We want our own mini quadcopter for school and college courses in embedded control. Students write the flight code, load it over the Micro-USB leads they already have, and fly it indoors from a phone over Wi-Fi, up to 20 m away in a sports hall. I expect to sell 5,000 a year. Parts and assembly should come to about $25 each, without the battery.

The schools own the batteries: one lithium cell, 3.7 V, 300 mAh, 7.5 x 18 x 32 mm, 8.5 g, on a two-pole plug at 2 mm pitch that takes solid 1 mm pins. I want five minutes of hovering from one. It must also fly with our 5 g sensor board, which looks down at the floor. That board plugs on to two rows of eight 0.5 mm square pins at 2 mm pitch, rows 25 mm apart, and needs 20 mm between the craft's underside and the floor. A camera clips on at the front, over two hooks 3.2 mm long and 17.6 mm across the pair, and comes on a 24-way, 0.5 mm pitch ribbon. Without battery and add-ons, keep the craft to 35 g. It has to drop into kit trays with pockets 145 mm square and 50 mm deep, with the battery lead tucked in. It will fall off 0.8 m desks all term and should fly again afterwards. A student must be able to change a motor or a propeller by hand, with no soldering.

We have the usual set-up for a small electronics firm: a placement and reflow line, hand benches, printers and a small mill. Outside we can call on moulders, sheet metal and turning shops, board makers, rubber and cable suppliers, foundries and the motor trade.

**Design reasoning**

## What four small rotors must lift

At the limits, 35 g of craft, 8.5 g of battery and 5 g of sensor make 48.5 g, or 12 g a rotor just to hover. Every gram of structure comes out of the climb margin.

The other load is the fall. A loaded craft of 47.5 g brings 0.0475 x 9.81 x 0.8 = 0.37 J to the floor. I size the structure for 10 N on one leg, 21 times the loaded weight, and let soft parts take what they can. At 10 N, one leg would need 0.37 J / 10 N = 37 mm of give to stop the fall, so real peaks can be higher.

## The frame and the motor, chosen together

| Option | Sized for this craft | Result |
|---|---|---|
| Moulded frame carrying a board | Repeats the 44.5 mm square: 44.5² x 1.2 mm x 1.13 mg/mm³ = 2.7 g, plus fixings and a large mould | Loses on lift and cost |
| Carbon plate frame | A second cut part and fixings, and it conducts near the antenna | Loses on cost and radio |
| Circuit board with arms | One routed part does both jobs | Chosen |
| Brushless motors | A three-phase controller for each rotor | Loses against $25 |
| Coreless 8.5 x 20 motor | 2.6 g x (8.5/7)² x 20/16.5 = 4.6 g each; craft 42 g | Over 35 g |
| Coreless 6 x 15 motor | Rating scaled by volume: 0.68 x 0.668 = 0.454 mN·m | Under the 0.51 of a loaded hover |
| Coreless 7 x 16.5 motor | 0.68 mN·m rated, one transistor each | Chosen |

The motors stand on an 84 mm square. With 46 mm propellers, the discs pass the body's corners with 4.9 mm to spare, so the body stays out of the downwash. Below about 77 mm the discs would cover the corners; above 94 mm their guards would leave the tray.

The arms set the board's thickness. Where the slot is widest, two rails of 2.1 mm remain: 10 N x 28.5 mm / (4.2 x 1.6²/6) = about 160 MPa. A 1.0 mm board would see about 410 MPa, roughly what FR4 can bear. So it is 1.6 mm.

## Rotors, direct on the shaft

| Case, per rotor | Lift | Torque | Motor |
|---|---|---|---|
| Loaded hover | 11.9 g | 0.51 mN·m | 0.68 rated |
| Full throttle at 3.7 V | 15 g | 0.64 mN·m | 0.68 rated, 1.87 stalled |
| Full throttle, fresh battery | 18 g | 0.64 x 18/15 = 0.77 mN·m | Over the 0.68 rated; the flight code must limit it |

These lifts and torques are estimates to be tested. The propeller's 23 mm pitch holds the motor near 24,700 rpm, about half its free speed, where it gives most power. No gearing is needed. Two motors turn each way, so yaw comes from the difference in torque between the diagonals.

Each can is held only by friction in a rubber grommet: 7.0 mm in a 6.6 mm bore. In flight the grip has to resist 0.77 mN·m / 3.5 mm = 0.22 N round the can, and about 0.18 N of lift along it. The rubber keeps vibration from the inertial sensor. In a crash the can slides down up to 4.7 mm, until it meets the leg.

A hand reaching for the battery plug comes close to blades at 24,700 rpm, so each propeller turns inside a ring guard, 1.5 mm clear of its tips. Three spokes under the blades carry the ring from a collar on the can. The ring thus moves with the motor, and the gap holds when the rubber gives. The collar ends 5 mm above the grommet, which leaves the can its 4.7 mm. A guard weighs 0.65 g, and its spokes should cost 1 or 2% of the lift.

## Battery above, sensor below, on the same pins

The sensor needs two rows of pins 25 mm apart. They straddle the 18 mm radio module and leave a bay 22.6 mm wide between their sockets. I use pins 25 mm long: they pass through the board, stand out 13 mm underneath for the sensor, and carry a battery holder on top.

Shut, the bay is 5.7 mm high over the module. A 7.5 mm battery lifts the holder by 1.8 mm and leaves 3.1 mm of each pin in its socket. A strap would have to pass under the board, where the sensor sits; the holder uses pins that are needed anyway.

## Legs that snap, then solder

The legs hold the board 24 mm up, which leaves the pin tips 11 mm off the floor. Each is an open loop of board material that springs over the arm with two barbs, then is soldered underneath so that it can't spring open. A moulded leg would need a fourth mould and couldn't be soldered.

## Pieces and processes

| Piece | Count | Material | Process and what it asks |
|---|---|---|---|
| Frame board | 1 | FR4 | Four-layer board, etched and routed; 0.5 mm inside radii |
| Leg | 4 | FR4 | Routed flat, tinned prongs; round reliefs in sharp corners |
| Holder board | 1 | FR4 | Routed, broken from its panel along drilled holes |
| Propeller A, B | 2 + 2 | PA6 | Injection moulded; blades thick enough to fill |
| Guard | 4 | PA6 | Injection moulded; a plain two-part mould, with a tapered ring |
| Grommet | 4 | EPDM | Bought for a 9.5 mm hole in a 1.6 mm panel |
| Motor | 2 + 2 | – | Bought, one pair for each direction |
| Module, sockets, pins, plugs, buttons | – | – | Bought |

At 10,000 of each hand a year, two small propeller moulds are justified, and 20,000 guards a year justify a third mould. The legs and holder need no tooling.

## Current, leads and radio

Full throttle takes about 4.3 A, or 4.3 x 3.7 = 16 W, and 5 A on a fresh battery. It passes a 9 A battery plug, 22 AWG leads and a 6.3 A fuse. The buyer must still say if the schools' batteries are rated for 5 / 0.3 = 17 C. Each motor's leads run under the arm to a keyed 3 A plug at its root; a motor stalled on a fresh battery draws 4.2 V / (1.3 + 0.12) ohm = 2.96 A, so near the limit that the flight code must cut it off. Battery voltage is kept off the bare pins.

The logic has a buck-boost converter, which holds 3.3 V from a supply as low as 2.5 V. Behind a plain regulator it would sag to about 3.0 V late in a flight at full throttle, the module's minimum, and on an empty battery perhaps to 2.8 V, where a reset would drop the craft on people. Like the board's other small chips, the converter isn't drawn. The flight code must land the craft when the battery reads 3.4 V in a hover. At 2.3 A through 0.12 ohm that is 3.4 + 0.28 = about 3.7 V at rest, the state for which I reckon full throttle. This limit is to be tested.

The module's antenna end overhangs the tail by 6.5 mm, clear of the frame's copper. The Micro-USB socket is on the right edge and the camera's ribbon socket at the nose, behind the two hooks for the camera.

## Building and mending it

1. Reflow the boards, then solder on the battery lead.
2. Snap in the legs and solder them, before any rubber is near.
3. Fit the grommets. Push each motor down, plug first, and connect it.
4. Press on the guards, then the propellers, backing up the motor's cap through the leg's window.
5. Push in the pin strips, then the holder.

To change a motor, pull its plug and push the can up out of the rubber. A propeller pulls off its shaft while the can is held, since the can itself is only gripped by rubber. The guard then pulls off the can, to go on the new motor.

## Against the brief

| Target | Verdict |
|---|---|
| 35 g without battery | To be weighed; 34 g by estimate, with 2.6 g of propeller guards and 0.1 g for the converter |
| Tray 145 x 145 x 50 mm | Met: 135 x 135 x 43.9 mm over the guards, from 84 + 2 x 25.4 = 134.8 mm, blades at any angle; the lead and its 4.4 mm thick plug tuck under the pins, 11 mm off the floor |
| Flies with 5 g | To be tested; 60 g of lift against 47.5 g |
| Five minutes' hover | To be tested; 0.7 x 0.3 Ah x 60 / 2.3 A = about 5.5 expected, from 70% of the charge. With the sensor, 2.3 x (47.5/42.5)^1.5 = 2.7 A gives under 5; the buyer must say if that will do |
| Wi-Fi at 20 m | To be tested |
| 0.8 m falls | Open; the peak force on a leg must be worked out and the arms sized for it, then tested |
| 20 mm under the craft | Met at the pin rows, 24 mm; the pins reach 13 mm into it. Missed past the body's corners, where the motor leads hang to 17.5 mm and must be tied up |
| Battery, sensor, camera and USB fit | Met: 22.6 mm bay for 18 mm, pin rows 25 mm apart, hooks 3.2 mm long and 17.6 mm across, 24 ways, Micro-B; the sensor goes on before the battery, with the holder held down, since only friction keeps the pins from sliding up |
| Motor and propeller changed by hand | No soldering: met. By hand: to be tested; a propeller should take about 25 N to press home, and the motor's plug is only 3 mm wide |
| $25 | Not costed, and to be priced before release; the board as frame, untooled legs and brushed motors serve it, while the guards and the converter add to it |

Trade-offs, two of them still open:
- With hot windings and a worn battery, lift drops to about 54 g, only 54 / 47.5 = 1.1 times the loaded weight. Open: the craft must lose weight or get a stronger motor winding.
- Only contact friction holds the battery holder. After landing on its back, it may need pushing down again.
- There is no power switch; pulling the plug isolates the battery.
- A broken leg needs a soldering iron.
- The guards are open above and below, where a finger can still reach the blades. Hands must stay away from there until the rotors stop. Open: the guards need bars across, unless the buyer, not yet asked, rules otherwise.
- A knock on a guard can tilt its motor in the rubber. It may need pushing straight again.

design.py (build123d, millimetres) builds the pieces and their assembly, and ends with product, the parts list, where each made piece names the folder of its shop programs. Its other words: bodies: what moves as one, the first standing still; joins: how the copies of a body hold; joints: a tree, each at 0 in the pose drawn; holds_by: the pair that keeps a setting, or hand, or load; stops: copies that meet at the end of a range; cables: drawn only; order: each copy with the way it comes from, and how far; show: about six seconds of the product at work; comes_out: pulls right out; yearly: how many are made in a year; spec: the ratings, loads, sizes and flows of such a product; drives: what moves each axis; tools: tool points with their payload; balances: it walks, flies, swims or balances. Part 1 of 2:

FILE: design.py
"""ESP-Drone: a Wi-Fi quadcopter whose circuit board is its frame. The nose is +y, the antenna the tail."""
import math

from build123d import *


# ---- Axes: M1 front right, M2 rear right, M3 rear left, M4 front left
MOTOR_SQUARE = 84
ARM_R = MOTOR_SQUARE / math.sqrt(2)
ARM_ANGLES = (45, -45, -135, 135)
SPINS = (1, -1, 1, -1)  # seen from above; 1 is anticlockwise
BLADE_ANGLES = (-24, 15, -25, 45)

# ---- Frame board
BOARD_T = 1.6
ROUTER_R = 0.5
BODY = 44.5
ARM_ROOT_HALF, ARM_END_HALF = 4.2, 2.9
EYE_OUTER = 13.4
EYE_BORE = 9.5
TAB_SHOULDER, TAB_TIP, TAB_TIP_HALF = 8.4, 10.2, 2.1  # from the motor's axis
SLOT_START, SLOT_ROOT_W = 29, 3.8
NOTCH_W, NOTCH_END, NOTCH_STRAIGHT = BOARD_T + 0.15, 8, 11.5  # ends from the motor's axis; its walls keep the leg upright
LAND_HOLE_D, LAND_HOLE = 0.4, (7.3, 1.8)  # from the motor's axis; a plated hole ties each pair of the legs' lands together
HOOK_IN, HOOK_STEM, HOOK_OUT, HOOK_HIGH, HOOK_HEAD = 5.1, 7.3, 8.8, 3.2, 1.6
FIXING_D, FIXINGS = 2.2, ((12.7, 12.4), (-17, -2.3))  # M2 clearance
LEAD_HOLE_D, LEAD_HOLE_R, LEAD_PITCH = 0.7, 24.3, 1.5  # left open, for a motor with bare leads
BATTERY_PADS_X, BATTERY_MINUS_Y, BATTERY_PLUS_Y = -14.1, 10.2, 8.1
BATTERY_HOLE_D = 1  # each core is bent down through its pad

# ---- Leg, drawn flat: x across, y up from the foot
LEG_HIGH = 24
LEG_WALL = 1.3
FOOT_HALF, KNEE_HALF, KNEE_Y = 4.3, 8.4, 10.5
POST_IN, POST_OUT = 6.2, 8.9
BAR_Y, BAR_GAP = 14.7, 2.2
PRONG_IN, PRONG_OUT, PRONG_BELOW, PRONG_ABOVE = NOTCH_END + 0.25, 11.5, 2.2, 2.2  # its edges seat in the notch's two corner radii
BARB, BARB_PLAY, BARB_NOSE, BARB_RAMP = 0.7, 0.3, 0.5, 40  # each prong hooks over the arm, also over the thickest tinned board

# ---- Holder, sockets and pin strips: 2.0 pitch, 0.5 square pins
HOLDER_W, HOLDER_L, HOLDER_R, HOLDER_Y = 30, 23, 4, -4.6
WINDOW_W, WINDOW_L, WINDOW_R = 17, 19.2, 1
BITE_X, BITE_D, BITE_PITCH, BITE_COUNT = 9.5, 0.5, 0.8, 4  # drilled rows along which it breaks from the panel
ROW_GAP, PIN_PITCH, PIN_COUNT, PIN_HOLE_D = 25, 2, 8, 0.9
SOCKET_W, SOCKET_HIGH, CARRIER_W, CARRIER_HIGH = 2.4, 3.5, 2, 2  # each strip's carrier lies between its two sockets
PIN_SIDE, PIN_LONG, PIN_INTO_HOLDER = 0.5, 25, 1.4
PIN_GRIP, SOCKET_LEAD_IN = 0.04, 0.3

# ---- Grommet
GROMMET_D, GROMMET_TOP = 13, 3
GROMMET_FOOT_D, GROMMET_FOOT, GROMMET_BORE = 11.6, 2.2, 6.6

# ---- Coreless motor 716; z = 0 is the can's open end
CAN_D, CAN_LONG, CAN_ABOVE = 7, 16.5, 11.6
MOTOR_TURN = 90  # the terminals stand to either side of the leg, clear of its cross bars
BOSS_D, BOSS_HIGH, VENT_D, VENT_R = 2.6, 0.7, 0.7, 2.3
SHAFT_D, SHAFT_OUT = 0.8, 6.3
CAN_WALL, CAP_HIGH, CAP_FLOOR, CAP_ROOM_D = 0.3, 2.6, 0.8, 5
SLEEVE_D, SLEEVE_Z, BUSH_D, BUSH_LONG, BUSH_PLAY = 2, 4.4, 1.5, 1.2, 0.03
MAGNET_D, MAGNET_Z, MAGNET_LONG = 4.6, 5, 9.5
CUP_D, CUP_BORE, CUP_Z, CUP_LONG = 6, 5.1, 3.2, 11.5
COMMUTATOR_D, COMMUTATOR_Z, DISC_T, WASHER_D, WASHER_T = 1.3, 1.2, 0.9, 1.8, 0.25
BRUSH_T, BRUSH_HIGH, BRUSH_ROOT, BRUSH_TIP, TERMINAL_D = 0.1, 0.6, 1.7, 1, 0.5

# ---- Propeller; z = 0 is the spigot's end
PROP_D, PROP_GAP = 46, 0.8
HUB_D, HUB_HIGH, HUB_HOLE_D, SPIGOT_D, SPIGOT_HIGH = 4.1, 3, 1, 2.8, 2.2
PROP_BORE, BORE_LONG = 0.85, SHAFT_OUT - BOSS_HIGH - PROP_GAP  # keeps it square on the 0.8 shaft
RIB_COUNT, RIB_R, RIB_CRESTS_D, RIB_LONG, RIB_LEAD_IN = 3, 0.2, 0.7, 1.5, 0.6  # crush ribs that a thumb presses home with about 25 N
PROP_PITCH, PITCH_EASE, CAMBER_R = 23, 6, 13  # they load the motor at its greatest power; the twist eases off toward the hub
BLADE_Z, BLADE_MIDDLE, BLADE_LAND = 3.2, -1, 0.3
AEROFOIL = ((0.02, 0.4), (0.1, 0.78), (0.3, 1), (0.55, 0.96), (0.8, 0.78))  # shares of the chord from the nose, and of the thickness
PIP_R, PIP_HIGH, PIP_XS = 0.5, 0.2, (5, 6.5)  # one pip marks A and two mark B, in place of letters
# The straighter edge leads and stands higher, not the broad one, so that each outline lifts in its motor's own direction
BLADE_ROWS = (  # radius, trailing edge, leading edge, thickness; thick enough for nylon to fill
    (1, -1.4, 1.6, 1.2), (3, -2.05, 1.95, 1.1), (5, -2.7, 2.25, 1), (7, -3.3, 2.55, 0.9), (9, -3.85, 2.8, 0.85),
    (11, -4.3, 2.95, 0.8), (13, -4.7, 3.05, 0.75), (15, -4.95, 3.05, 0.7), (17, -5.1, 2.95, 0.7), (18.8, -5.05, 2.75, 0.7),
    (20.3, -4.7, 2.4, 0.7), (21.5, -3.95, 2, 0.7), (22.3, -2.9, 1.6, 0.7), (22.8, -1.8, 1.1, 0.65), (PROP_D / 2, -0.9, 0.5, 0.55),
)

# ---- Guard; z = 0 is its collar's open end, high enough above the grommet for the can to slide down in a crash
GUARD_GRIP, GUARD_COLLAR_D, GUARD_BORE, GUARD_LIP, GUARD_LIP_D = 3.6, 8.7, 7.1, 0.6, 5.4  # the lip lies on the can's top, clear of its vent
GUARD_RIB_R, GUARD_CRESTS_D = 0.3, 6.9  # crush ribs between the spokes grip the 7.0 can
GUARD_GAP, GUARD_WALL, GUARD_DRAFT, GUARD_RING_Z, GUARD_RING_HIGH = 1.5, 0.9, 0.1, 6.6, 2.6  # the ring covers the height of the blades' tips
GUARD_SPOKES, GUARD_SPOKE_W, GUARD_SPOKE_HIGH, GUARD_SPOKE_RISE = 3, 1.2, 1.8, 3.6  # each rises to the ring over its last 3.6

# ---- Motor socket and plug under each arm's root: Molex Pico-EZmate, 1.2 pitch; the leads leave toward +x
MOTOR_SOCKET_R, MOTOR_SOCKET, MOTOR_SOCKET_BACK, MOTOR_SOCKET_FLOOR = 27, (4.5, 4.2, 1.4), 2, 0.25
MOTOR_PLUG, MOTOR_PLUG_X, MOTOR_PLUG_PITCH, MOTOR_PLUG_PLAY = (3.2, 3, 1.3), 0.3, 1.2, 0.05
MOTOR_PLUG_KEY, MOTOR_PLUG_BARB_R, MOTOR_PLUG_BARB_Z = 0.6, 0.35, 0.4

# ---- Bought parts on the frame board
MODULE_W, MODULE_L, MODULE_T, MODULE_HIGH, MODULE_FRONT = 18, 31, 0.8, 3.3, 2.3  # ESP32-S2-WROVER
MODULE_PITCH, MODULE_END_WAYS, MODULE_SIDE_WAYS, MODULE_FIRST, MODULE_CONTACT, MODULE_HOLE = 1.5, 10, 16, 0.9, 0.9, 0.5
SHIELD_W, SHIELD_L, SHIELD_SET, SHIELD_SHEET, SHIELD_NOTCH = 15.6, 23, 1.3, 0.2, (5.6, 4)
AERIAL_LANDS_X, AERIAL_LANDS_YS, AERIAL_LAND = -6.6, (-21.3, -24.2), (2.2, 1)  # for a coaxial socket that is not fitted
FEED_X, FEED_SIDE, LINK_X, LINK_SIZE = -5, 1, -3.7, (1, 0.5, 0.35)  # its middle land, and the 0402 link that chooses the printed antenna
ANTENNA_START, ANTENNA_STEP, ANTENNA_BENDS, ANTENNA_YS, ANTENNA_TRACK, FOIL = -7.5, 2.5, 6, (-30.2, -27.6), 0.5, 0.05
USB_AT, USB_LONG, USB_MOUTH, USB_SHEET = (22.4, 8.6), 5, (6.9, 1.85), 0.3  # USB Micro-B; placed by its mouth
USB_BACK, USB_WAYS, USB_PITCH = 0.8, 5, 0.65
RIBBON_Y, RIBBON_W, RIBBON_L, RIBBON_HIGH, RIBBON_WAYS, RIBBON_PITCH = 17.3, 16.6, 4.2, 2, 24, 0.5  # 0.5 FPC, 0.3 thick
LATCH_W, LATCH_IN, LATCH_OUT, LATCH_Z, LATCH_LUG = 14.6, 1.2, 1, 0.5, (0.9, 0.7)
BUTTON_X, BUTTON_YS, BUTTON_SIZE = -20.8, (2, -5.8), (2.5, 3, 1.2)  # Omron B3U-3000P
PLUNGER_SIZE, PLUNGER_OUT, PLUNGER_Z, PLUNGER_TRAVEL = (2.6, 1.7, 0.85), 0.7, 0.15, 0.2
PLUG_AT, PLUG_ANGLE, PLUG_PITCH = (-95.8, 10.6), 171, 2  # two-pole plug for one-cell packs, 2.0 pitch
PLUG_TAIL, PLUG_SHROUD, PLUG_WALL = (3.6, 4.4, 3.6), (7.8, 6.6, 4.4), 0.7
PLUG_DEEP, PLUG_PIN_D, PLUG_PIN_LONG = 6, 1, 6.5  # solid round pins of the BT2.0 size
BATTERY_LEAD_D, MOTOR_LEAD_D = 1.5, 0.6  # 22 and 28 AWG

# ---- Heights
BOARD_Z = LEG_HIGH
TOP_Z = BOARD_Z + BOARD_T
MOTOR_Z = TOP_Z + CAN_ABOVE - CAN_LONG
PROP_Z = MOTOR_Z + CAN_LONG + BOSS_HIGH + PROP_GAP
HOLDER_Z = TOP_Z + 2 * SOCKET_HIGH + CARRIER_HIGH
ROW_XS = (-ROW_GAP / 2, ROW_GAP / 2)
PIN_YS = [(k - (PIN_COUNT - 1) / 2) * PIN_PITCH for k in range(PIN_COUNT)]
MODULE_CONTACTS = [*[Pos((k - (MODULE_END_WAYS - 1) / 2) * MODULE_PITCH, 0) for k in range(MODULE_END_WAYS)],
                   *[Pos(side * MODULE_W / 2, -MODULE_FIRST - k * MODULE_PITCH) * Rot(0, 0, -90 * side) for side in (1, -1) for k in range(MODULE_SIDE_WAYS)]]
RIBBON_XS = [(k - (RIBBON_WAYS - 1) / 2) * RIBBON_PITCH for k in range(RIBBON_WAYS)]
UP = (Align.CENTER, Align.CENTER, Align.MIN)


def on_arm(angle, r, t=0.0):
    """The point r along an arm and t to the left of it."""
    c, s = math.cos(math.radians(angle)), math.sin(math.radians(angle))
    return r * c - t * s, r * s + t * c


def rounded_outline(corners):
    """A face through the corners (x, y, radius)."""
    with BuildSketch() as outline:
        with BuildLine():
            Polyline(*[corner[:2] for corner in corners], close=True)
        make_face()
        for x, y, radius in corners:
            if radius:
                fillet(outline.vertices().sort_by_distance((x, y, 0))[0], radius)
    return outline.sketch


def both_sides(corners):
    """Corners on the right of the y axis, followed by their mirror images."""
    return [*corners, *[(-x, y, radius) for x, y, radius in reversed(corners)]]


def arm_slot():
    """The tapered slot of an arm along +x. Its narrow end takes the leg's inner prong."""
    centre, straight, end = SLOT_START + SLOT_ROOT_W / 2, ARM_R - NOTCH_STRAIGHT, ARM_R - NOTCH_END
    with BuildSketch() as slot:
        with BuildLine():
            Polyline((centre, SLOT_ROOT_W / 2), (straight, NOTCH_W / 2), (end, NOTCH_W / 2), (end, -NOTCH_W / 2), (straight, -NOTCH_W / 2), (centre, -SLOT_ROOT_W / 2))
            ThreePointArc((centre, -SLOT_ROOT_W / 2), (SLOT_START, 0), (centre, SLOT_ROOT_W / 2))
        make_face()
        fillet(slot.vertices().group_by(Axis.X)[-1], ROUTER_R)
    return slot.sketch


def arm_outline():
    """An arm along +x, with its eye and the forked tab for the leg's outer prong."""
    root = BODY / math.sqrt(2) - ARM_ROOT_HALF
    side = [(root, ARM_ROOT_HALF, 0), (ARM_R - EYE_OUTER / 2, ARM_END_HALF, 0), (ARM_R + TAB_SHOULDER, ARM_END_HALF, 0),
            (ARM_R + TAB_TIP, TAB_TIP_HALF, 0), (ARM_R + TAB_TIP, NOTCH_W / 2, 0), (ARM_R + NOTCH_END, NOTCH_W / 2, ROUTER_R)]
    strip, slot = rounded_outline([*side, *[(x, -y, radius) for x, y, radius in reversed(side)]]), arm_slot()
    with BuildSketch() as arm:
        add(strip)
        with Locations((ARM_R, 0)):
            Circle(EYE_OUTER / 2)
        fillet([v for v in arm.vertices() if abs(math.hypot(v.X - ARM_R, v.Y) - EYE_OUTER / 2) < 1e-4], ROUTER_R)
        with Locations((ARM_R, 0)):
            Circle(EYE_BORE / 2, mode=Mode.SUBTRACT)
        add(slot, mode=Mode.SUBTRACT)
    return arm.sketch


def frame_outline():
    """The routed shape of the frame: a square with two camera hooks at the nose, and four arms."""
    half = BODY / 2
    top, chin = half + HOOK_HIGH, half + HOOK_HIGH - HOOK_HEAD
    body = rounded_outline(both_sides([
        (half, -half, 0), (half, half, 0), (HOOK_STEM, half, 0.7), (HOOK_STEM, chin, 0.7), (HOOK_OUT, chin, 0),
        (HOOK_OUT, top, 0), (HOOK_IN, top, 1), (HOOK_IN, half, 0.7)]))
    arm, slot = arm_outline(), arm_slot()
    with BuildSketch() as frame:
        add(body)
        with PolarLocations(0, 4, ARM_ANGLES[0]):
            add(arm)
            add(slot, mode=Mode.SUBTRACT)
        fillet([v for v in frame.vertices() if abs(abs(v.X) + abs(v.Y) - BODY + ARM_ROOT_HALF * math.sqrt(2)) < 1e-4], 2)
    return frame.sketch


def make_frame_board():
    outline = frame_outline()
    with BuildPart() as board:
        extrude(outline, BOARD_T, dir=(0, 0, 1))
        with Locations(*FIXINGS):
            Hole(FIXING_D / 2)
        with Locations(*[(x, HOLDER_Y + y) for x in ROW_XS for y in PIN_YS]):  # the pins pass through the board
            Hole(PIN_HOLE_D / 2)
        with Locations(*[on_arm(angle, LEAD_HOLE_R, side * LEAD_PITCH / 2) for angle in ARM_ANGLES for side in (1, -1)]):
            Hole(LEAD_HOLE_D / 2)
        with Locations((BATTERY_PADS_X, BATTERY_PLUS_Y), (BATTERY_PADS_X, BATTERY_MINUS_Y)):
            Hole(BATTERY_HOLE_D / 2)
        with Locations(*[on_arm(angle, ARM_R + side * LAND_HOLE[0], side * LAND_HOLE[1]) for angle in ARM_ANGLES for side in (1, -1)]):
            Hole(LAND_HOLE_D / 2)
    return board.part


def make_leg():
    """An open loop that springs 1.4 apart to hook over the arm. Its shoulders carry the arm, and its two cross bars catch a motor that a crash pushes down."""
    bar_top, prong_foot, prong_top = BAR_Y + LEG_WALL, LEG_HIGH - PRONG_BELOW, TOP_Z + PRONG_ABOVE
    nose, catch = PRONG_IN - BARB, TOP_Z + BARB_PLAY
    crown = nose + (prong_top - catch - BARB_NOSE) * math.tan(math.radians(BARB_RAMP))
    outline = rounded_outline(both_sides([
        (FOOT_HALF, 0, 2.5), (KNEE_HALF, KNEE_Y, 5), (POST_OUT, bar_top, 0), (POST_OUT, prong_foot, ROUTER_R),
        (PRONG_OUT, prong_foot, 0.3), (PRONG_OUT, prong_top, 1), (crown, prong_top, 2), (nose, catch + BARB_NOSE, 1), (nose, catch, 0),
        (PRONG_IN, catch, 0), (PRONG_IN, LEG_HIGH, 0),
        (POST_IN, LEG_HIGH, 0), (POST_IN, bar_top, ROUTER_R), (BAR_GAP / 2, bar_top, 0), (BAR_GAP / 2, BAR_Y, 0),
        (POST_OUT - 1.1 * LEG_WALL, BAR_Y, 2.2), (KNEE_HALF - LEG_WALL, KNEE_Y + 0.3, 3.7), (FOOT_HALF - 0.9, LEG_WALL, 1.2)]))
    reliefs = ((PRONG_IN - ROUTER_R, LEG_HIGH), (PRONG_IN, catch - ROUTER_R))
    with BuildPart() as leg:
        extrude(outline, BOARD_T, dir=(0, 0, 1))
        with Locations(*[(side * x, y) for x, y in reliefs for side in (1, -1)]):  # router reliefs at the shoulders and under the barbs
            Hole(ROUTER_R)
    return leg.part


def make_holder_board():
    with BuildPart() as holder:
        with BuildSketch():
            RectangleRounded(HOLDER_W, HOLDER_L, HOLDER_R)
            RectangleRounded(WINDOW_W, WINDOW_L, WINDOW_R, mode=Mode.SUBTRACT)
        extrude(amount=BOARD_T)
        with GridLocations(ROW_GAP, PIN_PITCH, 2, PIN_COUNT):
            Hole(PIN_HOLE_D / 2)
        with Locations((-BITE_X, HOLDER_L / 2), (BITE_X, HOLDER_L / 2)), GridLocations(BITE_PITCH, 0, BITE_COUNT, 1):
            Hole(BITE_D / 2)
    return holder.part


def make_grommet():
    """z = 0 is the board's underside. The can stretches the bore by 0.4, and squeezes the waist in the eye by 14%."""
    top, bore = BOARD_T + GROMMET_TOP, GROMMET_BORE / 2
    section = rounded_outline([
        (bore, -GROMMET_FOOT, 0.5), (GROMMET_FOOT_D / 2, -GROMMET_FOOT, 1.7), (GROMMET_FOOT_D / 2, 0, 0.3), (EYE_BORE / 2, 0, 0),
        (EYE_BORE / 2, BOARD_T, 0), (GROMMET_D / 2, BOARD_T, 0.3), (GROMMET_D / 2, top, 2.2), (bore, top, 0.7)])
    with BuildPart() as grommet:
        revolve(Plane.XZ * section, Axis.Z)
    return grommet.part


def mean_line(x, y):
    """The height of a blade's mean surface at the radius x, and y toward its leading edge."""
    slope = PROP_PITCH / (2 * math.pi * math.hypot(x, PITCH_EASE))
    return BLADE_Z + slope * (y - BLADE_MIDDLE) - (y - BLADE_MIDDLE) ** 2 / (2 * CAMBER_R)


def aerofoil(row, hand):
    """Points from the trailing edge over the back, round the nose and along the face. The side hand x y leads."""
    x, trailing, leading, thick = row
    stations = [*[(leading + (trailing - leading) * along, thick * share) for along, share in AEROFOIL], (trailing, BLADE_LAND)]
    back, face = [[(hand * y, mean_line(x, y) + side * high / 2) for y, high in stations] for side in (1, -1)]
    return [*reversed(back), (hand * leading, mean_line(x, leading)), *face]


def blade(hand):
    """One blade along +x: twisted and cambered, with a round nose and a thin trailing edge."""
    with BuildPart() as wing:
        for row in BLADE_ROWS:
            points = aerofoil(row, hand)
            with BuildSketch(Plane.YZ.offset(row[0])):
                with BuildLine():
                    Spline(*points)
                    Line(points[-1], points[0])
                make_face()
        loft()
    return wing.part


def propeller(hand, pips):
    """hand 1 lifts when it turns anticlockwise, -1 clockwise. It is pressed on until the shaft's end shows in the hub's hole."""
    top, bore = SPIGOT_HIGH + HUB_HIGH, PROP_BORE / 2
    section = rounded_outline([
        (bore + 0.25, 0, 0), (SPIGOT_D / 2 - 0.1, 0, 0), (SPIGOT_D / 2, SPIGOT_HIGH, 0), (HUB_D / 2, SPIGOT_HIGH, 0), (HUB_D / 2, top, 0.2),
        (HUB_HOLE_D / 2, top, 0), (HUB_HOLE_D / 2, BORE_LONG, 0), (bore, BORE_LONG, 0), (bore, 0.4, 0)])
    wing, root_thick = blade(hand), BLADE_ROWS[2][3]
    with BuildPart() as screw:
        revolve(Plane.XZ * section, Axis.Z)
        with PolarLocations(0, 2):
            add(wing)
        with PolarLocations(RIB_CRESTS_D / 2 + RIB_R, RIB_COUNT, 90):
            with Locations((0, 0, BORE_LONG - RIB_LONG - RIB_LEAD_IN)):
                Cone(RIB_R / 10, RIB_R, RIB_LEAD_IN, align=UP)
            with Locations((0, 0, BORE_LONG - RIB_LONG)):
                Cylinder(RIB_R, RIB_LONG, align=UP)
        with Locations(*[(x, 0, mean_line(x, 0) + root_thick / 2 + PIP_HIGH - PIP_R) for x in PIP_XS[:pips]]):
            Sphere(PIP_R)
    return screw.part


def make_propeller_a():
    return propeller(-1, pips=1)


def make_propeller_b():
    return propeller(1, pips=2)


def make_guard():
    """A ring round the propeller's tips. Its collar is pressed over the motor's can until the lip meets the can's top."""
    bore, lip, outer, top = GUARD_BORE / 2, GUARD_LIP_D / 2, GUARD_COLLAR_D / 2, GUARD_GRIP + GUARD_LIP
    inside, ring_top = PROP_D / 2 + GUARD_GAP, GUARD_RING_Z + GUARD_RING_HIGH
    outside = inside + GUARD_WALL
    root, near, far = bore + 0.25, inside + GUARD_DRAFT, outside - GUARD_DRAFT
    foot, joint = top - GUARD_SPOKE_HIGH, GUARD_RING_Z + 0.4
    collar = rounded_outline([(bore, 0, 0), (outer, 0, 0), (outer, top, 0), (lip, top, 0), (lip, GUARD_GRIP, 0), (bore, GUARD_GRIP, 0)])
    ring = rounded_outline([(inside, GUARD_RING_Z, 0), (outside, GUARD_RING_Z, 0), (far, ring_top, 0), (near, ring_top, 0)])
    with BuildPart() as spoke:
        with BuildSketch(Plane.XZ):
            Polygon((root, foot), (far, foot), (far, joint), (near, joint), (near - GUARD_SPOKE_RISE, top), (root, top), align=None)
        extrude(amount=GUARD_SPOKE_W / 2, both=True)
    with BuildPart() as guard:
        revolve(Plane.XZ * collar, Axis.Z)
        with PolarLocations(0, GUARD_SPOKES):
            add(spoke.part)
        revolve(Plane.XZ * ring, Axis.Z)
        with PolarLocations(GUARD_CRESTS_D / 2 + GUARD_RIB_R, GUARD_SPOKES, 180 / GUARD_SPOKES):
            Cylinder(GUARD_RIB_R, GUARD_GRIP + GUARD_LIP / 2, align=UP)
    return guard.part


def tube(outer, bore, z, long):
    with BuildPart() as ring:
        with BuildSketch(Plane.XY.offset(z)):
            Circle(outer / 2)
            Circle(bore / 2, mode=Mode.SUBTRACT)
        extrude(amount=long)
    return ring.part


def make_motor_can():
    r, top = CAN_D / 2, CAN_LONG + BOSS_HIGH
    section = rounded_outline([
        (r - CAN_WALL, 0, 0), (r, 0, 0), (r, CAN_LONG, 0.6), (BOSS_D / 2, CAN_LONG, 0.2), (BOSS_D / 2, top, 0.2),
        (SLEEVE_D / 2, top, 0), (SLEEVE_D / 2, CAN_LONG - CAN_WALL, 0), (r - CAN_WALL, CAN_LONG - CAN_WALL, 0.3)])
    with BuildPart() as can:
        revolve(Plane.XZ * section, Axis.Z)
        with Locations((0, -VENT_R, CAN_LONG)):
            Hole(VENT_D / 2, 2 * CAN_WALL)
    return can.part


def make_motor_sleeve():
    return tube(SLEEVE_D, BUSH_D, SLEEVE_Z, CAN_LONG + BOSS_HIGH - SLEEVE_Z)


def make_motor_bush():
    return tube(BUSH_D, SHAFT_D + BUSH_PLAY, 0, BUSH_LONG)


def make_motor_magnet():
    return tube(MAGNET_D, SLEEVE_D, MAGNET_Z, MAGNET_LONG)


def make_motor_cap():
    with BuildPart() as cap:
        Cylinder(CAN_D / 2 - CAN_WALL, CAP_HIGH, align=UP)
        with Locations((0, 0, CAP_HIGH)):
            Hole(CAP_ROOM_D / 2, CAP_HIGH - CAP_FLOOR)
        with Locations(*[(side * BRUSH_ROOT, side * (COMMUTATOR_D + BRUSH_T) / 2) for side in (1, -1)]):
            Hole(TERMINAL_D / 2)
    return cap.part


def make_motor_brush():
    """A terminal through the cap's floor, and a leaf that trails on a commutator turning anticlockwise."""
    y, z = (COMMUTATOR_D + BRUSH_T) / 2, COMMUTATOR_Z + 0.4
    with BuildPart() as brush:
        with Locations((BRUSH_ROOT, y)):
            Cylinder(TERMINAL_D / 2, z + BRUSH_HIGH, align=UP)
        with Locations(((BRUSH_ROOT - BRUSH_TIP) / 2, y, z)):
            Box(BRUSH_ROOT + BRUSH_TIP, BRUSH_T, BRUSH_HIGH, align=UP)
    return brush.part


def make_cw_motor_cap():
    return mirror(make_motor_cap(), Plane.XZ)


def make_cw_motor_brush():
    return mirror(make_motor_brush(), Plane.XZ)


def make_motor_shaft():
    foot = CAP_FLOOR + 0.05
    with BuildPart() as shaft:
        with Locations((0, 0, foot)):
            Cylinder(SHAFT_D / 2, CAN_LONG + SHAFT_OUT - foot, align=UP)
        chamfer(shaft.edges().filter_by(GeomType.CIRCLE), 0.1)
    return shaft.part


def make_motor_commutator():
    with BuildPart() as commutator:
        with Locations((0, 0, COMMUTATOR_Z)):
            Cylinder(COMMUTATOR_D / 2, CUP_Z - COMMUTATOR_Z, align=UP)
        with Locations((0, 0, CUP_Z)):
            Cylinder(CUP_BORE / 2, DISC_T, align=UP)
        Hole(SHAFT_D / 2)
    return commutator.part


def make_motor_winding():
    return tube(CUP_D, CUP_BORE, CUP_Z, CUP_LONG)


def make_motor_washer():
    return tube(WASHER_D, SHAFT_D, CUP_Z + DISC_T, WASHER_T)


def motor_plug_outline(grow):
    """One back corner is cut off, so that the plug goes in one way only."""
    back, front, half = MOTOR_PLUG_X - MOTOR_PLUG[0] / 2 - grow, MOTOR_PLUG_X + MOTOR_PLUG[0] / 2 + grow, MOTOR_PLUG[1] / 2 + grow
    return Plane.XY.offset(MOTOR_SOCKET_FLOOR) * rounded_outline([
        (back, -half, 0), (front, -half, 0), (front, half, 0), (back + MOTOR_PLUG_KEY, half, 0), (back, half - MOTOR_PLUG_KEY, 0)])


def make_motor_socket():
    """z = 0 lies on the board. The plug is pressed straight into its pocket; the contacts aren't drawn"""
    pocket, window = motor_plug_outline(MOTOR_PLUG_PLAY), 2 * (MOTOR_PLUG_BARB_R + MOTOR_PLUG_PLAY)
    with BuildPart() as socket:
        with Locations((-MOTOR_SOCKET_BACK, 0)):
            Box(*MOTOR_SOCKET, align=(Align.MIN, Align.CENTER, Align.MIN))
        extrude(pocket, MOTOR_SOCKET[2], dir=(0, 0, 1), mode=Mode.SUBTRACT)
        chamfer(socket.faces().sort_by(Axis.Z)[-1].inner_wires()[0].edges(), 0.2)
        with Locations((MOTOR_SOCKET[0] / 2, 0, MOTOR_SOCKET_FLOOR)):  # the way for the leads
            Box(MOTOR_SOCKET[0] / 2, MOTOR_PLUG_PITCH + MOTOR_LEAD_D + 0.3, MOTOR_SOCKET[2], align=UP, mode=Mode.SUBTRACT)
        with Locations((MOTOR_PLUG_X, 0, MOTOR_SOCKET_FLOOR + MOTOR_PLUG_BARB_Z)):  # windows for the plug's barbs
            Box(window, MOTOR_SOCKET[1], window, mode=Mode.SUBTRACT)
    return socket.part


def make_motor_plug():
    """It stands where it lies in its socket. The leads are crimped in its two bores."""
    outline = motor_plug_outline(0)
    with BuildPart() as plug:
        extrude(outline, MOTOR_PLUG[2], dir=(0, 0, 1))
        with Locations((MOTOR_PLUG_X, 0, MOTOR_SOCKET_FLOOR + MOTOR_PLUG_BARB_Z)), GridLocations(0, MOTOR_PLUG[1], 1, 2):
            Sphere(MOTOR_PLUG_BARB_R)
        with Locations((MOTOR_PLUG_X + MOTOR_PLUG[0] / 2, 0, MOTOR_SOCKET_FLOOR + MOTOR_PLUG[2] / 2)), GridLocations(0, MOTOR_PLUG_PITCH, 1, 2):
            Cylinder(MOTOR_LEAD_D / 2 + MOTOR_PLUG_PLAY, MOTOR_PLUG[0], rotation=(0, 90, 0), mode=Mode.SUBTRACT)
    return plug.part


def make_socket():
    """Eight ways, open at both ends."""
    with BuildPart() as socket:
        Box(SOCKET_W, PIN_COUNT * PIN_PITCH + 0.4, SOCKET_HIGH, align=UP)
        chamfer(socket.edges().group_by(Axis.Z)[-1], 0.2)
        with BuildSketch():
            with GridLocations(0, PIN_PITCH, 1, PIN_COUNT):
                Rectangle(PIN_SIDE - PIN_GRIP, PIN_SIDE - PIN_GRIP)
        extrude(amount=SOCKET_HIGH, mode=Mode.SUBTRACT)
        chamfer(socket.faces().sort_by(Axis.Z)[-1].inner_wires().edges(), SOCKET_LEAD_IN)
    return socket.part


def make_pin_carrier():
    with BuildPart() as carrier:
        with BuildSketch():
            with GridLocations(0, PIN_PITCH, 1, PIN_COUNT):
                RegularPolygon(CARRIER_W / 2, 8, major_radius=False, rotation=22.5)
                Rectangle(PIN_SIDE - PIN_GRIP, PIN_SIDE - PIN_GRIP, mode=Mode.SUBTRACT)
        extrude(amount=CARRIER_HIGH)
    return carrier.part


def make_pin():
    with BuildPart() as pin:
        Box(PIN_SIDE, PIN_SIDE, PIN_LONG, align=UP)
        chamfer(pin.edges().filter_by(Axis.Z, reverse=True), 0.15)
    return pin.part


def make_radio_module():
    """y = 0 is the edge with ten contacts; the antenna's track meanders across the far end."""
    corners = [(ANTENNA_START + (k + 1) // 2 * ANTENNA_STEP, ANTENNA_YS[k // 2 % 2]) for k in range(2 * ANTENNA_BENDS)]
    with BuildPart() as module:
        Box(MODULE_W, MODULE_L, MODULE_T, align=(Align.CENTER, Align.MAX, Align.MIN))
        with Locations(*MODULE_CONTACTS):
            Hole(MODULE_HOLE / 2)
        with BuildSketch(Plane.XY.offset(MODULE_T)):
            for (x0, y0), (x1, y1) in zip(corners, corners[1:]):
                with Locations(((x0 + x1) / 2, (y0 + y1) / 2)):
                    Rectangle(abs(x1 - x0) + ANTENNA_TRACK, abs(y1 - y0) + ANTENNA_TRACK)
        extrude(amount=FOIL)
    return module.part


def make_radio_contact():
    """A plated half hole in the module's edge, filled with solder, and its land on top."""
    with BuildPart() as contact:
        Cylinder(MODULE_HOLE / 2, MODULE_T, align=UP)
        with Locations((0, 0, MODULE_T)):
            Box(MODULE_CONTACT, MODULE_CONTACT, FOIL, align=(Align.CENTER, Align.MAX, Align.MIN))
    return contact.part


def make_radio_land():
    with BuildPart() as land:
        Box(*AERIAL_LAND, FOIL, align=UP)
    return land.part


def make_radio_feed():
    with BuildPart() as feed:
        Box(FEED_SIDE, FEED_SIDE, FOIL, align=UP)
    return feed.part


def make_radio_link():
    with BuildPart() as link:
        Box(*LINK_SIZE, align=UP)
    return link.part


def make_radio_shield():
    half, front, rear, (notch_w, notch_l) = SHIELD_W / 2, -SHIELD_SET, -SHIELD_SET - SHIELD_L, SHIELD_NOTCH
    outline = rounded_outline([(half, front, 0.4), (-half, front, 0.4), (-half, rear + notch_l, 0.4),
                               (notch_w - half, rear + notch_l, 0.4), (notch_w - half, rear, 0.4), (half, rear, 0.4)])
    with BuildPart() as shield:
        extrude(outline, MODULE_HIGH - MODULE_T, dir=(0, 0, 1))
        fillet(shield.edges().group_by(Axis.Z)[-1], 0.25)
        extrude(offset(outline, -SHIELD_SHEET, mode=Mode.PRIVATE), MODULE_HIGH - MODULE_T - SHIELD_SHEET, dir=(0, 0, 1), mode=Mode.SUBTRACT)
    return shield.part


def usb_section(grow):
    """The Micro-B mouth, grown all round."""
    half, low, high = USB_MOUTH[0] / 2 + grow, USB_SHEET - grow, USB_SHEET + USB_MOUTH[1] + grow
    return Plane.YZ * rounded_outline(both_sides([(half - 0.75 - 0.6 * grow, low, 0), (half, low + 0.75 + 0.6 * grow, 0), (half, high, 0.3 + grow)]))


def make_usb_shell():
    """The mouth is at x = 0 and faces +x."""
    outside, inside, roof = usb_section(USB_SHEET), usb_section(0), USB_SHEET + USB_MOUTH[1]
    with BuildPart() as shell:
        extrude(outside, USB_LONG, dir=(-1, 0, 0))
        extrude(inside, USB_LONG, dir=(-1, 0, 0), mode=Mode.SUBTRACT)
        with Locations((-1.6, 0, roof)), GridLocations(0, 4.8, 1, 2):  # windows for the plug's latches
            Box(1.2, 0.7, 1, mode=Mode.SUBTRACT)
        with Locations((-USB_LONG, 0, 0)):  # the back is cut away over the contacts' tails, with a slit to each side of the roof's tab
            Box(2 * USB_BACK, 4.8, 2 * roof, align=UP, mode=Mode.SUBTRACT)
        with Locations((USB_BACK - USB_LONG, 0, roof)), GridLocations(0, 4.2, 1, 2):
            Box(1.8, 0.6, 1, mode=Mode.SUBTRACT)
        for x, long, span in ((0.2 - USB_LONG, 1.4, 6.2), (-1.9, 1.5, 6.6)):  # solder feet
            with Locations((x, 0)), GridLocations(0, span, 1, 2):
                Box(long, 1.4, USB_SHEET, align=UP)
        with BuildSketch(Plane.XZ):  # the flared lip
            Polygon((0, roof), (0.6, roof + 0.35), (0.45, roof + 0.6), (0, roof + USB_SHEET), align=None)
        extrude(amount=3.1, both=True)
    return shell.part


def make_usb_tongue():
    inside = usb_section(0)
    with BuildPart() as tongue:
        extrude(Pos(USB_BACK - USB_LONG, 0) * inside, 0.9, dir=(1, 0, 0))
        with Locations((USB_BACK - USB_LONG, 0, USB_MOUTH[1] - 0.25)):
            Box(USB_LONG - USB_BACK - 1, 5, 0.6, align=(Align.MIN, Align.CENTER, Align.CENTER))
    return tongue.part


def make_usb_contact():
    """The solder tail of one way, behind the tongue's block at x = 0."""
    with BuildPart() as tail:
        with BuildSketch(Plane.XZ):
            Polygon((0, 0), (0, 1.4), (-0.2, 1.4), (-0.2, 0.2), (-1.2, 0.2), (-1.2, 0), align=None)
        extrude(amount=0.13, both=True)
    return tail.part


def make_ribbon_socket():
    """y = 0 is its back; the ribbon comes in from +y, under the latch."""
    with BuildPart() as socket:
        Box(RIBBON_W, RIBBON_L, RIBBON_HIGH, align=(Align.CENTER, Align.MIN, Align.MIN))
        with Locations((0, RIBBON_L, LATCH_Z)):
            Box(LATCH_W, 2 * LATCH_IN, RIBBON_HIGH, align=UP, mode=Mode.SUBTRACT)
        with Locations(*[(x, RIBBON_L - LATCH_IN, RIBBON_HIGH) for x in RIBBON_XS]):
            Box(RIBBON_PITCH / 2, LATCH_IN, 1, mode=Mode.SUBTRACT)
        with Locations((0, RIBBON_L - LATCH_IN, LATCH_Z)), GridLocations(LATCH_W - LATCH_LUG[0], 0, 2, 1):
            Box(*LATCH_LUG, RIBBON_HIGH, align=(Align.CENTER, Align.MAX, Align.MIN), mode=Mode.SUBTRACT)
    return socket.part


def make_ribbon_latch():
    high = RIBBON_HIGH - LATCH_Z - 0.1
    with BuildPart() as latch:
        with Locations((0, RIBBON_L - LATCH_IN, LATCH_Z)):
            Box(LATCH_W, LATCH_IN + LATCH_OUT, high, align=(Align.CENTER, Align.MIN, Align.MIN))
            Box((RIBBON_WAYS + 1) * RIBBON_PITCH, 2 * RIBBON_L, 0.35, align=UP, mode=Mode.SUBTRACT)
        with Locations((0, RIBBON_L + LATCH_OUT, LATCH_Z)), GridLocations(LATCH_W, 0, 2, 1):  # ears
            Box(1, 0.8, high, align=(Align.CENTER, Align.MAX, Align.MIN))
        with Locations((0, RIBBON_L - LATCH_IN, LATCH_Z)), GridLocations(LATCH_W - LATCH_LUG[0], 0, 2, 1):
            Box(*LATCH_LUG, high, align=(Align.CENTER, Align.MAX, Align.MIN))
    return latch.part


def make_ribbon_contact():
    """The solder tail of one way, behind the housing."""
    with BuildPart() as tail:
        with BuildSketch(Plane.YZ):
            Polygon((0, 0), (0, 1.4), (-0.25, 1.4), (-0.25, 0.25), (-0.9, 0.25), (-0.9, 0), align=None)
        extrude(amount=0.07, both=True)
    return tail.part


def make_button():
    """A side-push switch; its plunger points to -x."""
    long, wide, high = PLUNGER_SIZE
    with BuildPart() as button:
        Box(*BUTTON_SIZE, align=UP)
        fillet(button.edges().filter_by(Axis.Z), 0.2)
        with GridLocations(1.1, BUTTON_SIZE[1], 2, 2):  # solder tails
            Box(0.5, 1, 0.15, align=UP)
        with Locations((0, 0, BUTTON_SIZE[2])):
            Box(1.1, 1.3, 0.6, mode=Mode.SUBTRACT)
        with Locations((-BUTTON_SIZE[0] / 2 - PLUNGER_OUT, 0, PLUNGER_Z)):
            Box(long + PLUNGER_TRAVEL, wide, high, align=(Align.MIN, Align.CENTER, Align.MIN), mode=Mode.SUBTRACT)
    return button.part


def make_button_plunger():
    with BuildPart() as plunger:
        with Locations((-BUTTON_SIZE[0] / 2 - PLUNGER_OUT, 0, PLUNGER_Z)):
            Box(*PLUNGER_SIZE, align=(Align.MIN, Align.CENTER, Align.MIN))
        fillet(plunger.edges().filter_by(Axis.Z).group_by(Axis.X)[0], 0.3)
    return plunger.part


def make_battery_plug():
    """The leads enter at x = 0; the cell's plug goes into the keyed shroud."""
    tail_l, (shroud_l, shroud_w, shroud_h) = PLUG_TAIL[0], PLUG_SHROUD
    with BuildPart() as plug:
        with Locations((tail_l / 2, 0, shroud_h / 2)):
            Box(*PLUG_TAIL)
        with Locations((tail_l + shroud_l / 2, 0, shroud_h / 2)):
            Box(*PLUG_SHROUD)
        fillet(plug.edges().filter_by(Axis.X), 0.5)
        with Locations((tail_l + shroud_l, 0, shroud_h / 2)):
            Box(2 * PLUG_DEEP, shroud_w - 2 * PLUG_WALL, shroud_h - 2 * PLUG_WALL, mode=Mode.SUBTRACT)
        with Locations((tail_l + shroud_l, 0, PLUG_WALL)):  # keyway
            Box(2 * PLUG_DEEP, 1.2, PLUG_WALL, mode=Mode.SUBTRACT)
        for x, long in ((tail_l + 0.8, 1), (tail_l + 3.4, 2.2)):  # windows over the contacts
            with Locations((x, 0, shroud_h)), GridLocations(0, PLUG_PITCH, 1, 2):
                Box(long, 1, 2 * PLUG_WALL + 0.2, mode=Mode.SUBTRACT)
        with Locations(*[(0, side * PLUG_PITCH / 2, shroud_h / 2) for side in (1, -1)]):
            Box(2 * tail_l, BATTERY_LEAD_D + 0.1, BATTERY_LEAD_D + 0.1, mode=Mode.SUBTRACT)
            Cylinder(PLUG_PIN_D / 2, 2 * (tail_l + shroud_l), rotation=(0, 90, 0), mode=Mode.SUBTRACT)
    return plug.part


def make_plug_contact():
    """A pin, with the crimp for its lead behind x = 0."""
    with BuildPart() as contact:
        Cylinder(PLUG_PIN_D / 2, PLUG_PIN_LONG, rotation=(0, 90, 0), align=UP)
        chamfer(contact.edges().group_by(Axis.X)[-1], 0.3)
        Box(PLUG_TAIL[0] - 1, BATTERY_LEAD_D + 0.1, BATTERY_LEAD_D + 0.1, align=(Align.MAX, Align.CENTER, Align.CENTER))
    return contact.part


# ---- Places
ARMS = [Pos(*on_arm(angle, ARM_R)) * Rot(0, 0, angle) for angle in ARM_ANGLES]
MOTORS = [Pos(0, 0, MOTOR_Z) * arm * Rot(0, 0, MOTOR_TURN) for arm in ARMS]
CCW_MOTORS, CW_MOTORS = MOTORS[0::2], MOTORS[1::2]
MOTOR_SOCKETS = [Pos(*on_arm(angle, MOTOR_SOCKET_R), BOARD_Z) * Rot(0, 0, angle - 90) * Rot(180, 0, 0) for angle in ARM_ANGLES]
BUSH_ZS = (SLEEVE_Z, CAN_LONG + BOSS_HIGH - BUSH_LONG)
PROPS = [Pos(*on_arm(angle, ARM_R), PROP_Z) * Rot(0, 0, turn) for angle, turn in zip(ARM_ANGLES, BLADE_ANGLES)]
PLUG = Pos(*PLUG_AT) * Rot(0, 0, PLUG_ANGLE)
PROP_NAMES = ("Propeller B-1", "Propeller A-1", "Propeller B-2", "Propeller A-2")

# Each motor's leads, plus then minus: colour, and how far to the left of the arm it hangs at each of LEAD_RS.
LEAD_RS = (51, 43, 33)
LEAD_STARTS = (((-0.8, -0.7), (-3.6, -2.9)), ((-1, -2),))  # from the motor's axis; plus crosses over the gap between the leg's bars
MOTOR_LEADS = (
    (("white", (-2.6, -3.5, -3.2)), ("black", (-4.1, -4.7, -4.6))),
    (("red", (-3.8, -4.6, -4.3)), ("blue", (-3.2, -4.2, -3.6))),
    (("white", (-2.4, -3.4, -3.4)), ("black", (-3.2, -4.7, -5.2))),
    (("red", (-2.3, -0.9, 1.4)), ("blue", (-3.4, -3.8, -1.1))),
)
BATTERY_LEADS = (
    ("red", BATTERY_PLUS_Y, 1, ((-22.4, 4.6, 27), (-29, -4.2, 26), (-43, -8.4, 20), (-65, -5.3, 10), (-80, 1.9, 5), (-89, 7.8, 2.4))),
    ("black", BATTERY_MINUS_Y, -1, ((-22.4, 7.2, 27), (-29, -0.8, 26), (-43, -5.1, 20), (-65, -2.7, 10), (-80, 6.6, 5), (-89, 11.2, 2.4))),
)


def cable(d, finish, points, start, end):
    """A lead on the frame, smooth through its points."""
    ways = [start, *[[q - p for p, q in zip(a, b)] for a, b in zip(points, points[2:])], end]
    return {"d": d, "finish": finish, "through": [["frame", list(p), list(Vector(*w).normalized())] for p, w in zip(points, ways)]}


def motor_lead(k, pole):
    """From a brush terminal, past the leg and under the arm to its plug at the root, where plus is the outer way."""
    angle, (colour, sides), sign = ARM_ANGLES[k], MOTOR_LEADS[k][pole], 1 - 2 * pole
    hang, way = MOTOR_Z - 2.9 + 0.8 * pole, MOTOR_SOCKET_R + sign * MOTOR_PLUG_PITCH / 2
    mouth, level = MOTOR_PLUG_X + MOTOR_PLUG[0] / 2, BOARD_Z - MOTOR_SOCKET_FLOOR - MOTOR_PLUG[2] / 2
    along, across = on_arm(MOTOR_TURN, sign * BRUSH_ROOT, sign * SPINS[k] * (COMMUTATOR_D + BRUSH_T) / 2)
    points = [(*on_arm(angle, ARM_R + along, across), MOTOR_Z),
              *[(*on_arm(angle, ARM_R + r, t), hang) for r, t in LEAD_STARTS[pole]],
              *[(*on_arm(angle, r, t), hang) for r, t in zip(LEAD_RS, sides)],
              (*on_arm(angle, way + 1, -mouth - 2.4), level - 1.4),
              (*on_arm(angle, way, -mouth), level)]
    return cable(MOTOR_LEAD_D, f"{colour} plastic", points, (0, 0, -1), (*on_arm(angle, 0, 1), 0))


def battery_lead(colour, pad_y, side, bights):
    x, y = on_arm(PLUG_ANGLE, 1, side * PLUG_PITCH / 2)
    points = [(BATTERY_PADS_X - 1, pad_y, TOP_Z + BATTERY_LEAD_D / 2), *bights, (PLUG_AT[0] + x, PLUG_AT[1] + y, PLUG_SHROUD[2] / 2)]
    return cable(BATTERY_LEAD_D, f"{colour} plastic", points, (-1, -0.1, 0), (*on_arm(PLUG_ANGLE, 1), 0))

if __name__ == "__main__":
    leg, grommet, guard, propeller_a, propeller_b = make_leg(), make_grommet(), make_guard(), make_propeller_a(), make_propeller_b()
    can, sleeve, bush, magnet, cap, brush = make_motor_can(), make_motor_sleeve(), make_motor_bush(), make_motor_magnet(), make_motor_cap(), make_motor_brush()
    shaft, commutator, winding, washer = make_motor_shaft(), make_motor_commutator(), make_motor_winding(), make_motor_washer()
    cw_cap, cw_brush, motor_socket, motor_plug, usb_contact = make_cw_motor_cap(), make_cw_motor_brush(), make_motor_socket(), make_motor_plug(), make_usb_contact()
    socket, carrier, pin, button, plunger = make_socket(), make_pin_carrier(), make_pin(), make_button(), make_button_plunger()
    radio_contact, radio_land, ribbon_contact, plug_contact = make_radio_contact(), make_radio_land(), make_ribbon_contact(), make_plug_contact()
    assembly = Compound(children=[
        Pos(0, 0, BOARD_Z) * make_frame_board(),  # Frame board-1
        *[arm * Rot(90, 0, 0) * Pos(0, 0, -BOARD_T / 2) * leg for arm in ARMS],  # Leg
        *[Pos(0, 0, BOARD_Z) * arm * grommet for arm in ARMS],  # Grommet
        *[motor * can for motor in CCW_MOTORS],  # Motor can
        *[motor * sleeve for motor in CCW_MOTORS],  # Motor sleeve
        *[motor * Pos(0, 0, z) * bush for motor in CCW_MOTORS for z in BUSH_ZS],  # Motor bush
        *[motor * magnet for motor in CCW_MOTORS],  # Motor magnet
        *[motor * cap for motor in CCW_MOTORS],  # Motor cap
        *[motor * Rot(0, 0, turn) * brush for motor in CCW_MOTORS for turn in (0, 180)],  # Motor brush
        *[motor * shaft for motor in CCW_MOTORS],  # Motor shaft
        *[motor * commutator for motor in CCW_MOTORS],  # Motor commutator
        *[motor * winding for motor in CCW_MOTORS],  # Motor winding
        *[motor * washer for motor in CCW_MOTORS],  # Motor washer
        *[motor * can for motor in CW_MOTORS],  # CW motor can
        *[motor * sleeve for motor in CW_MOTORS],  # CW motor sleeve
        *[motor * Pos(0, 0, z) * bush for motor in CW_MOTORS for z in BUSH_ZS],  # CW motor bush
        *[motor * magnet for motor in CW_MOTORS],  # CW motor magnet
        *[motor * cw_cap for motor in CW_MOTORS],  # CW motor cap
        *[motor * Rot(0, 0, turn) * cw_brush for motor in CW_MOTORS for turn in (0, 180)],  # CW motor brush
        *[motor * shaft for motor in CW_MOTORS],  # CW motor shaft
        *[motor * commutator for motor in CW_MOTORS],  # CW motor commutator
        *[motor * winding for motor in CW_MOTORS],  # CW motor winding
        *[motor * washer for motor in CW_MOTORS],  # CW motor washer
        *[place * motor_socket for place in MOTOR_SOCKETS],  # Motor socket
        *[place * motor_plug for place in MOTOR_SOCKETS],  # Motor plug
        *[motor * Pos(0, 0, CAN_LONG - GUARD_GRIP) * guard for motor in MOTORS],  # Guard
        *[place * propeller_b for place in PROPS[0::2]],  # Propeller B
        *[place * propeller_a for place in PROPS[1::2]],  # Propeller A
        Pos(0, MODULE_FRONT, TOP_Z) * make_radio_module(),  # Radio module-1
        Pos(0, MODULE_FRONT, TOP_Z + MODULE_T) * make_radio_shield(),  # Radio shield-1
        *[Pos(0, MODULE_FRONT, TOP_Z) * place * radio_contact for place in MODULE_CONTACTS],  # Radio contact
        *[Pos(AERIAL_LANDS_X, MODULE_FRONT + y, TOP_Z + MODULE_T) * radio_land for y in AERIAL_LANDS_YS],  # Radio land
        Pos(FEED_X, MODULE_FRONT + sum(AERIAL_LANDS_YS) / 2, TOP_Z + MODULE_T) * make_radio_feed(),  # Radio feed-1
        Pos(LINK_X, MODULE_FRONT + sum(AERIAL_LANDS_YS) / 2, TOP_Z + MODULE_T) * Rot(0, 0, 60) * make_radio_link(),  # Radio link-1
        Pos(*USB_AT, TOP_Z) * make_usb_shell(),  # USB socket-1
        Pos(*USB_AT, TOP_Z) * make_usb_tongue(),  # USB tongue-1
        *[Pos(*USB_AT, TOP_Z) * Pos(USB_BACK - USB_LONG, (k - (USB_WAYS - 1) / 2) * USB_PITCH) * usb_contact for k in range(USB_WAYS)],  # USB contact
        Pos(0, RIBBON_Y, TOP_Z) * make_ribbon_socket(),  # Ribbon socket-1
        Pos(0, RIBBON_Y, TOP_Z) * make_ribbon_latch(),  # Ribbon latch-1
        *[Pos(x, RIBBON_Y, TOP_Z) * ribbon_contact for x in RIBBON_XS],  # Ribbon contact
        *[Pos(BUTTON_X, y, TOP_Z) * button for y in BUTTON_YS],  # Button
        *[Pos(BUTTON_X, y, TOP_Z) * plunger for y in BUTTON_YS],  # Button plunger
        *[Pos(x, HOLDER_Y, TOP_Z) * socket for x in ROW_XS],  # Socket
        *[Pos(x, HOLDER_Y, HOLDER_Z) * Rot(180, 0, 0) * socket for x in ROW_XS],  # Socket
        *[Pos(x, HOLDER_Y, TOP_Z + SOCKET_HIGH) * carrier for x in ROW_XS],  # Pin carrier
        *[Pos(x, HOLDER_Y + y, HOLDER_Z + PIN_INTO_HOLDER - PIN_LONG) * pin for x in ROW_XS for y in PIN_YS],  # Pin
        Pos(0, HOLDER_Y, HOLDER_Z) * make_holder_board(),  # Holder board-1
        PLUG * make_battery_plug(),  # Battery plug-1
        *[PLUG * Pos(PLUG_TAIL[0], side * PLUG_PITCH / 2, PLUG_SHROUD[2] / 2) * plug_contact for side in (1, -1)],  # Plug contact
    ])

FOUR = range(1, 5)
# The flight winding of the 716 motor: 1.3 ohm, 0.68 mN m an ampere, 0.1 A free. The two hands differ in their brushes and lead colours.
MOTOR_TYPES = {
    "Motor": "coreless DC motor 716, anticlockwise, white and black leads, 3.7 V, 50000 rpm, 1.1 A rated, 2.85 A stalled",
    "CW motor": "coreless DC motor 716, clockwise, red and blue leads, 3.7 V, 50000 rpm, 1.1 A rated, 2.85 A stalled",
}
MOTOR_PARTS = {  # material, finish, grams
    "can": ("steel", "nickel", 0.88),
    "sleeve": ("brass", "brass", 0.14),
    "bush": ("sintered bronze", "bronze", 0.01),
    "magnet": ("neodymium", "nickel", 0.92),
    "cap": ("PA6", "white plastic", 0.06),
    "brush": ("silver palladium", "silver", 0.005),
    "shaft": ("stainless steel 420", "stainless steel", 0.08),
    "commutator": ("PBT-GF30", "grey plastic", 0.03),
    "winding": ("copper", "copper", 0.45),
    "washer": ("PTFE", "white plastic", 0.001),
}
MODULE = "Wi-Fi module ESP32-S2-WROVER 3.3 V"
USB = "USB Micro-B socket"
RIBBON = "FPC socket 24 ways 0.5 pitch"
BUTTON = "side-push tactile switch B3U-3000P 12 V 50 mA"
LEAD = "battery plug, 2 poles, 2.0 pitch, keyed, solid 1.0 pins, 9 A (15 A peak), on a 22 AWG silicone lead"
STRIP = "pin strip 1 x 8, 2.0 pitch, 25 long"


def copies(piece, count):
    return [f"{piece}-{k + 1}" for k in range(count)]


def motor_part(n, part, each=1):
    """The copies of a part in motor Mn."""
    kind = "Motor" if SPINS[n - 1] > 0 else "CW motor"
    return [f"{kind} {part}-{(n - 1) // 2 * each + k + 1}" for k in range(each)]


def stator(n):
    return [name for part, each in (("can", 1), ("sleeve", 1), ("magnet", 1), ("cap", 1), ("bush", 2), ("brush", 2)) for name in motor_part(n, part, each)]


def rotor(n):
    return [name for part in ("shaft", "commutator", "winding", "washer") for name in motor_part(n, part)]


def strip_pins(n):
    return [f"Pin-{(n - 1) * PIN_COUNT + k + 1}" for k in range(PIN_COUNT)]


product = {
    "name": "ESP-Drone board-framed mini quadcopter",
    "yearly": 5000,
    "pieces": {
        "Frame board": {"folder": "frame_board", "material": "FR4", "finish": "#232a33 solder mask"},
        "Leg": {"folder": "leg", "material": "FR4", "finish": "#4a5058 solder mask"},
        "Holder board": {"folder": "holder_board", "material": "FR4", "finish": "#2a353e solder mask"},
        "Propeller A": {"folder": "propeller_a", "material": "PA6", "finish": "#24252e plastic"},
        "Propeller B": {"folder": "propeller_b", "material": "PA6", "finish": "#24252e plastic"},
        "Guard": {"folder": "guard", "material": "PA6", "finish": "#24252e plastic"},
        "Grommet": {"bought": "grommet EPDM 55 Shore A, 120 C, bore 6.6, for a 9.5 hole in a 1.6 panel", "material": "rubber EPDM", "finish": "black rubber", "grams": 0.5},
        **{f"{kind} {part}": {"bought": name, "material": material, "finish": finish, "grams": grams}
           for kind, name in MOTOR_TYPES.items() for part, (material, finish, grams) in MOTOR_PARTS.items()},
        "Motor socket": {"bought": "socket Molex Pico-EZmate 78171-0002, 2 poles, 3 A", "material": "PA6", "finish": "black plastic", "grams": 0.03},
        "Motor plug": {"bought": "plug Molex Pico-EZmate 78172-0002, 2 poles, 3 A, crimped on 28 AWG leads", "material": "PA6", "finish": "black plastic", "grams": 0.03},
        "Radio module": {"bought": MODULE, "material": "FR4", "finish": "#20212b plastic", "grams": 1.4},
        "Radio shield": {"bought": MODULE, "material": "nickel silver", "finish": "nickel", "grams": 0.9},
        "Radio contact": {"bought": MODULE, "material": "copper", "finish": "tin", "grams": 0.002},
        "Radio land": {"bought": MODULE, "material": "copper", "finish": "tin", "grams": 0.001},
        "Radio feed": {"bought": MODULE, "material": "copper", "finish": "tin", "grams": 0.0004},
        "Radio link": {"bought": MODULE, "material": "ceramic", "finish": "black plastic", "grams": 0.001},
        "USB socket": {"bought": USB, "material": "stainless steel 304", "finish": "tin", "grams": 0.2},
        "USB tongue": {"bought": USB, "material": "PA6", "finish": "black plastic", "grams": 0.04},
        "USB contact": {"bought": USB, "material": "phosphor bronze", "finish": "tin", "grams": 0.001},
        "Ribbon socket": {"bought": RIBBON, "material": "PA6", "finish": "#f2ebe6 plastic", "grams": 0.25},
        "Ribbon latch": {"bought": RIBBON, "material": "PA6", "finish": "#3a3d4a plastic", "grams": 0.05},
        "Ribbon contact": {"bought": RIBBON, "material": "phosphor bronze", "finish": "tin", "grams": 0.0007},
        "Button": {"bought": BUTTON, "material": "stainless steel 304", "finish": "stainless steel", "grams": 0.03},
        "Button plunger": {"bought": BUTTON, "material": "PA6", "finish": "black plastic", "grams": 0.005},
        "Socket": {"bought": "pass-through socket 1 x 8, 2.0 pitch, 3.5 high, surface mount", "material": "PA6", "finish": "black plastic", "grams": 0.24},
        "Pin carrier": {"bought": STRIP, "material": "PA6", "finish": "black plastic", "grams": 0.07},
        "Pin": {"bought": STRIP, "material": "brass", "finish": "gold", "grams": 0.05},
        "Battery plug": {"bought": LEAD, "material": "PA6", "finish": "white plastic", "grams": 0.2},
        "Plug contact": {"bought": LEAD, "material": "brass", "finish": "gold", "grams": 0.08},
    },
    "bodies": {"frame": ["Frame board-1"], **{f"rotor M{n}": [*rotor(n), PROP_NAMES[n - 1]] for n in FOUR}, "holder": ["Holder board-1", "Socket-3", "Socket-4"]},
    "joins": [
        *[[f"Leg-{n}", "Frame board-1", "solder"] for n in FOUR],  # four fillets under the arm keep the loop from springing open in a crash
        *[[f"Leg-{n}", "Frame board-1", "snap"] for n in FOUR],
        *[[f"Grommet-{n}", "Frame board-1", "snap"] for n in FOUR],  # folded into the eye, where its groove springs open
        *[[*motor_part(n, "can"), f"Grommet-{n}", "press"] for n in FOUR],
        *[[f"Guard-{n}", *motor_part(n, "can"), "press"] for n in FOUR],
        *[[PROP_NAMES[n - 1], *motor_part(n, "shaft"), "press"] for n in FOUR],
        *[[f"Motor socket-{n}", "Frame board-1", "solder"] for n in FOUR],
        *[[f"Motor plug-{n}", f"Motor socket-{n}", "snap"] for n in FOUR],
        *[[part, "Frame board-1", "solder"] for part in ("Radio module-1", "USB socket-1", "Ribbon socket-1", "Button-1", "Button-2", "Socket-1", "Socket-2")],
        *[[f"Socket-{n}", "Holder board-1", "solder"] for n in (3, 4)],
        *[[pin_name, f"Socket-{n}", "press"] for n in (1, 2) for pin_name in strip_pins(n)],  # spring contacts, which let the strip pull out
        *[[pin_name, f"Pin carrier-{n}", "press"] for n in (1, 2) for pin_name in strip_pins(n)],
    ],
    "joints": [
        *[{"name": f"M{n}", "type": "hinge", "on": "frame", "moves": f"rotor M{n}",
           "at": [*on_arm(ARM_ANGLES[n - 1], ARM_R), MOTOR_Z + CAN_LONG], "axis": [0, 0, 1]} for n in FOUR],
        # The holder is pushed down its pins on to the cell, and stays by the friction of its sixteen contacts; the carriers bear on the frame's sockets.
        # The bay is 22.6 wide and 5.7 high when shut; a 300 mAh cell, 7.5 thick, leaves 3.1 of each pin in its socket.
        {"name": "holder", "type": "slide", "on": "frame", "moves": "holder", "at": [0, HOLDER_Y, HOLDER_Z], "axis": [0, 0, 1],
         "range": [0, SOCKET_HIGH + PIN_INTO_HOLDER], "comes_out": True, "holds_by": ["Socket-3", "Pin-1"]},
    ],
    "stops": [{"joint": "holder", "at": 0, "between": ["Socket-3", "Pin carrier-1"]}],
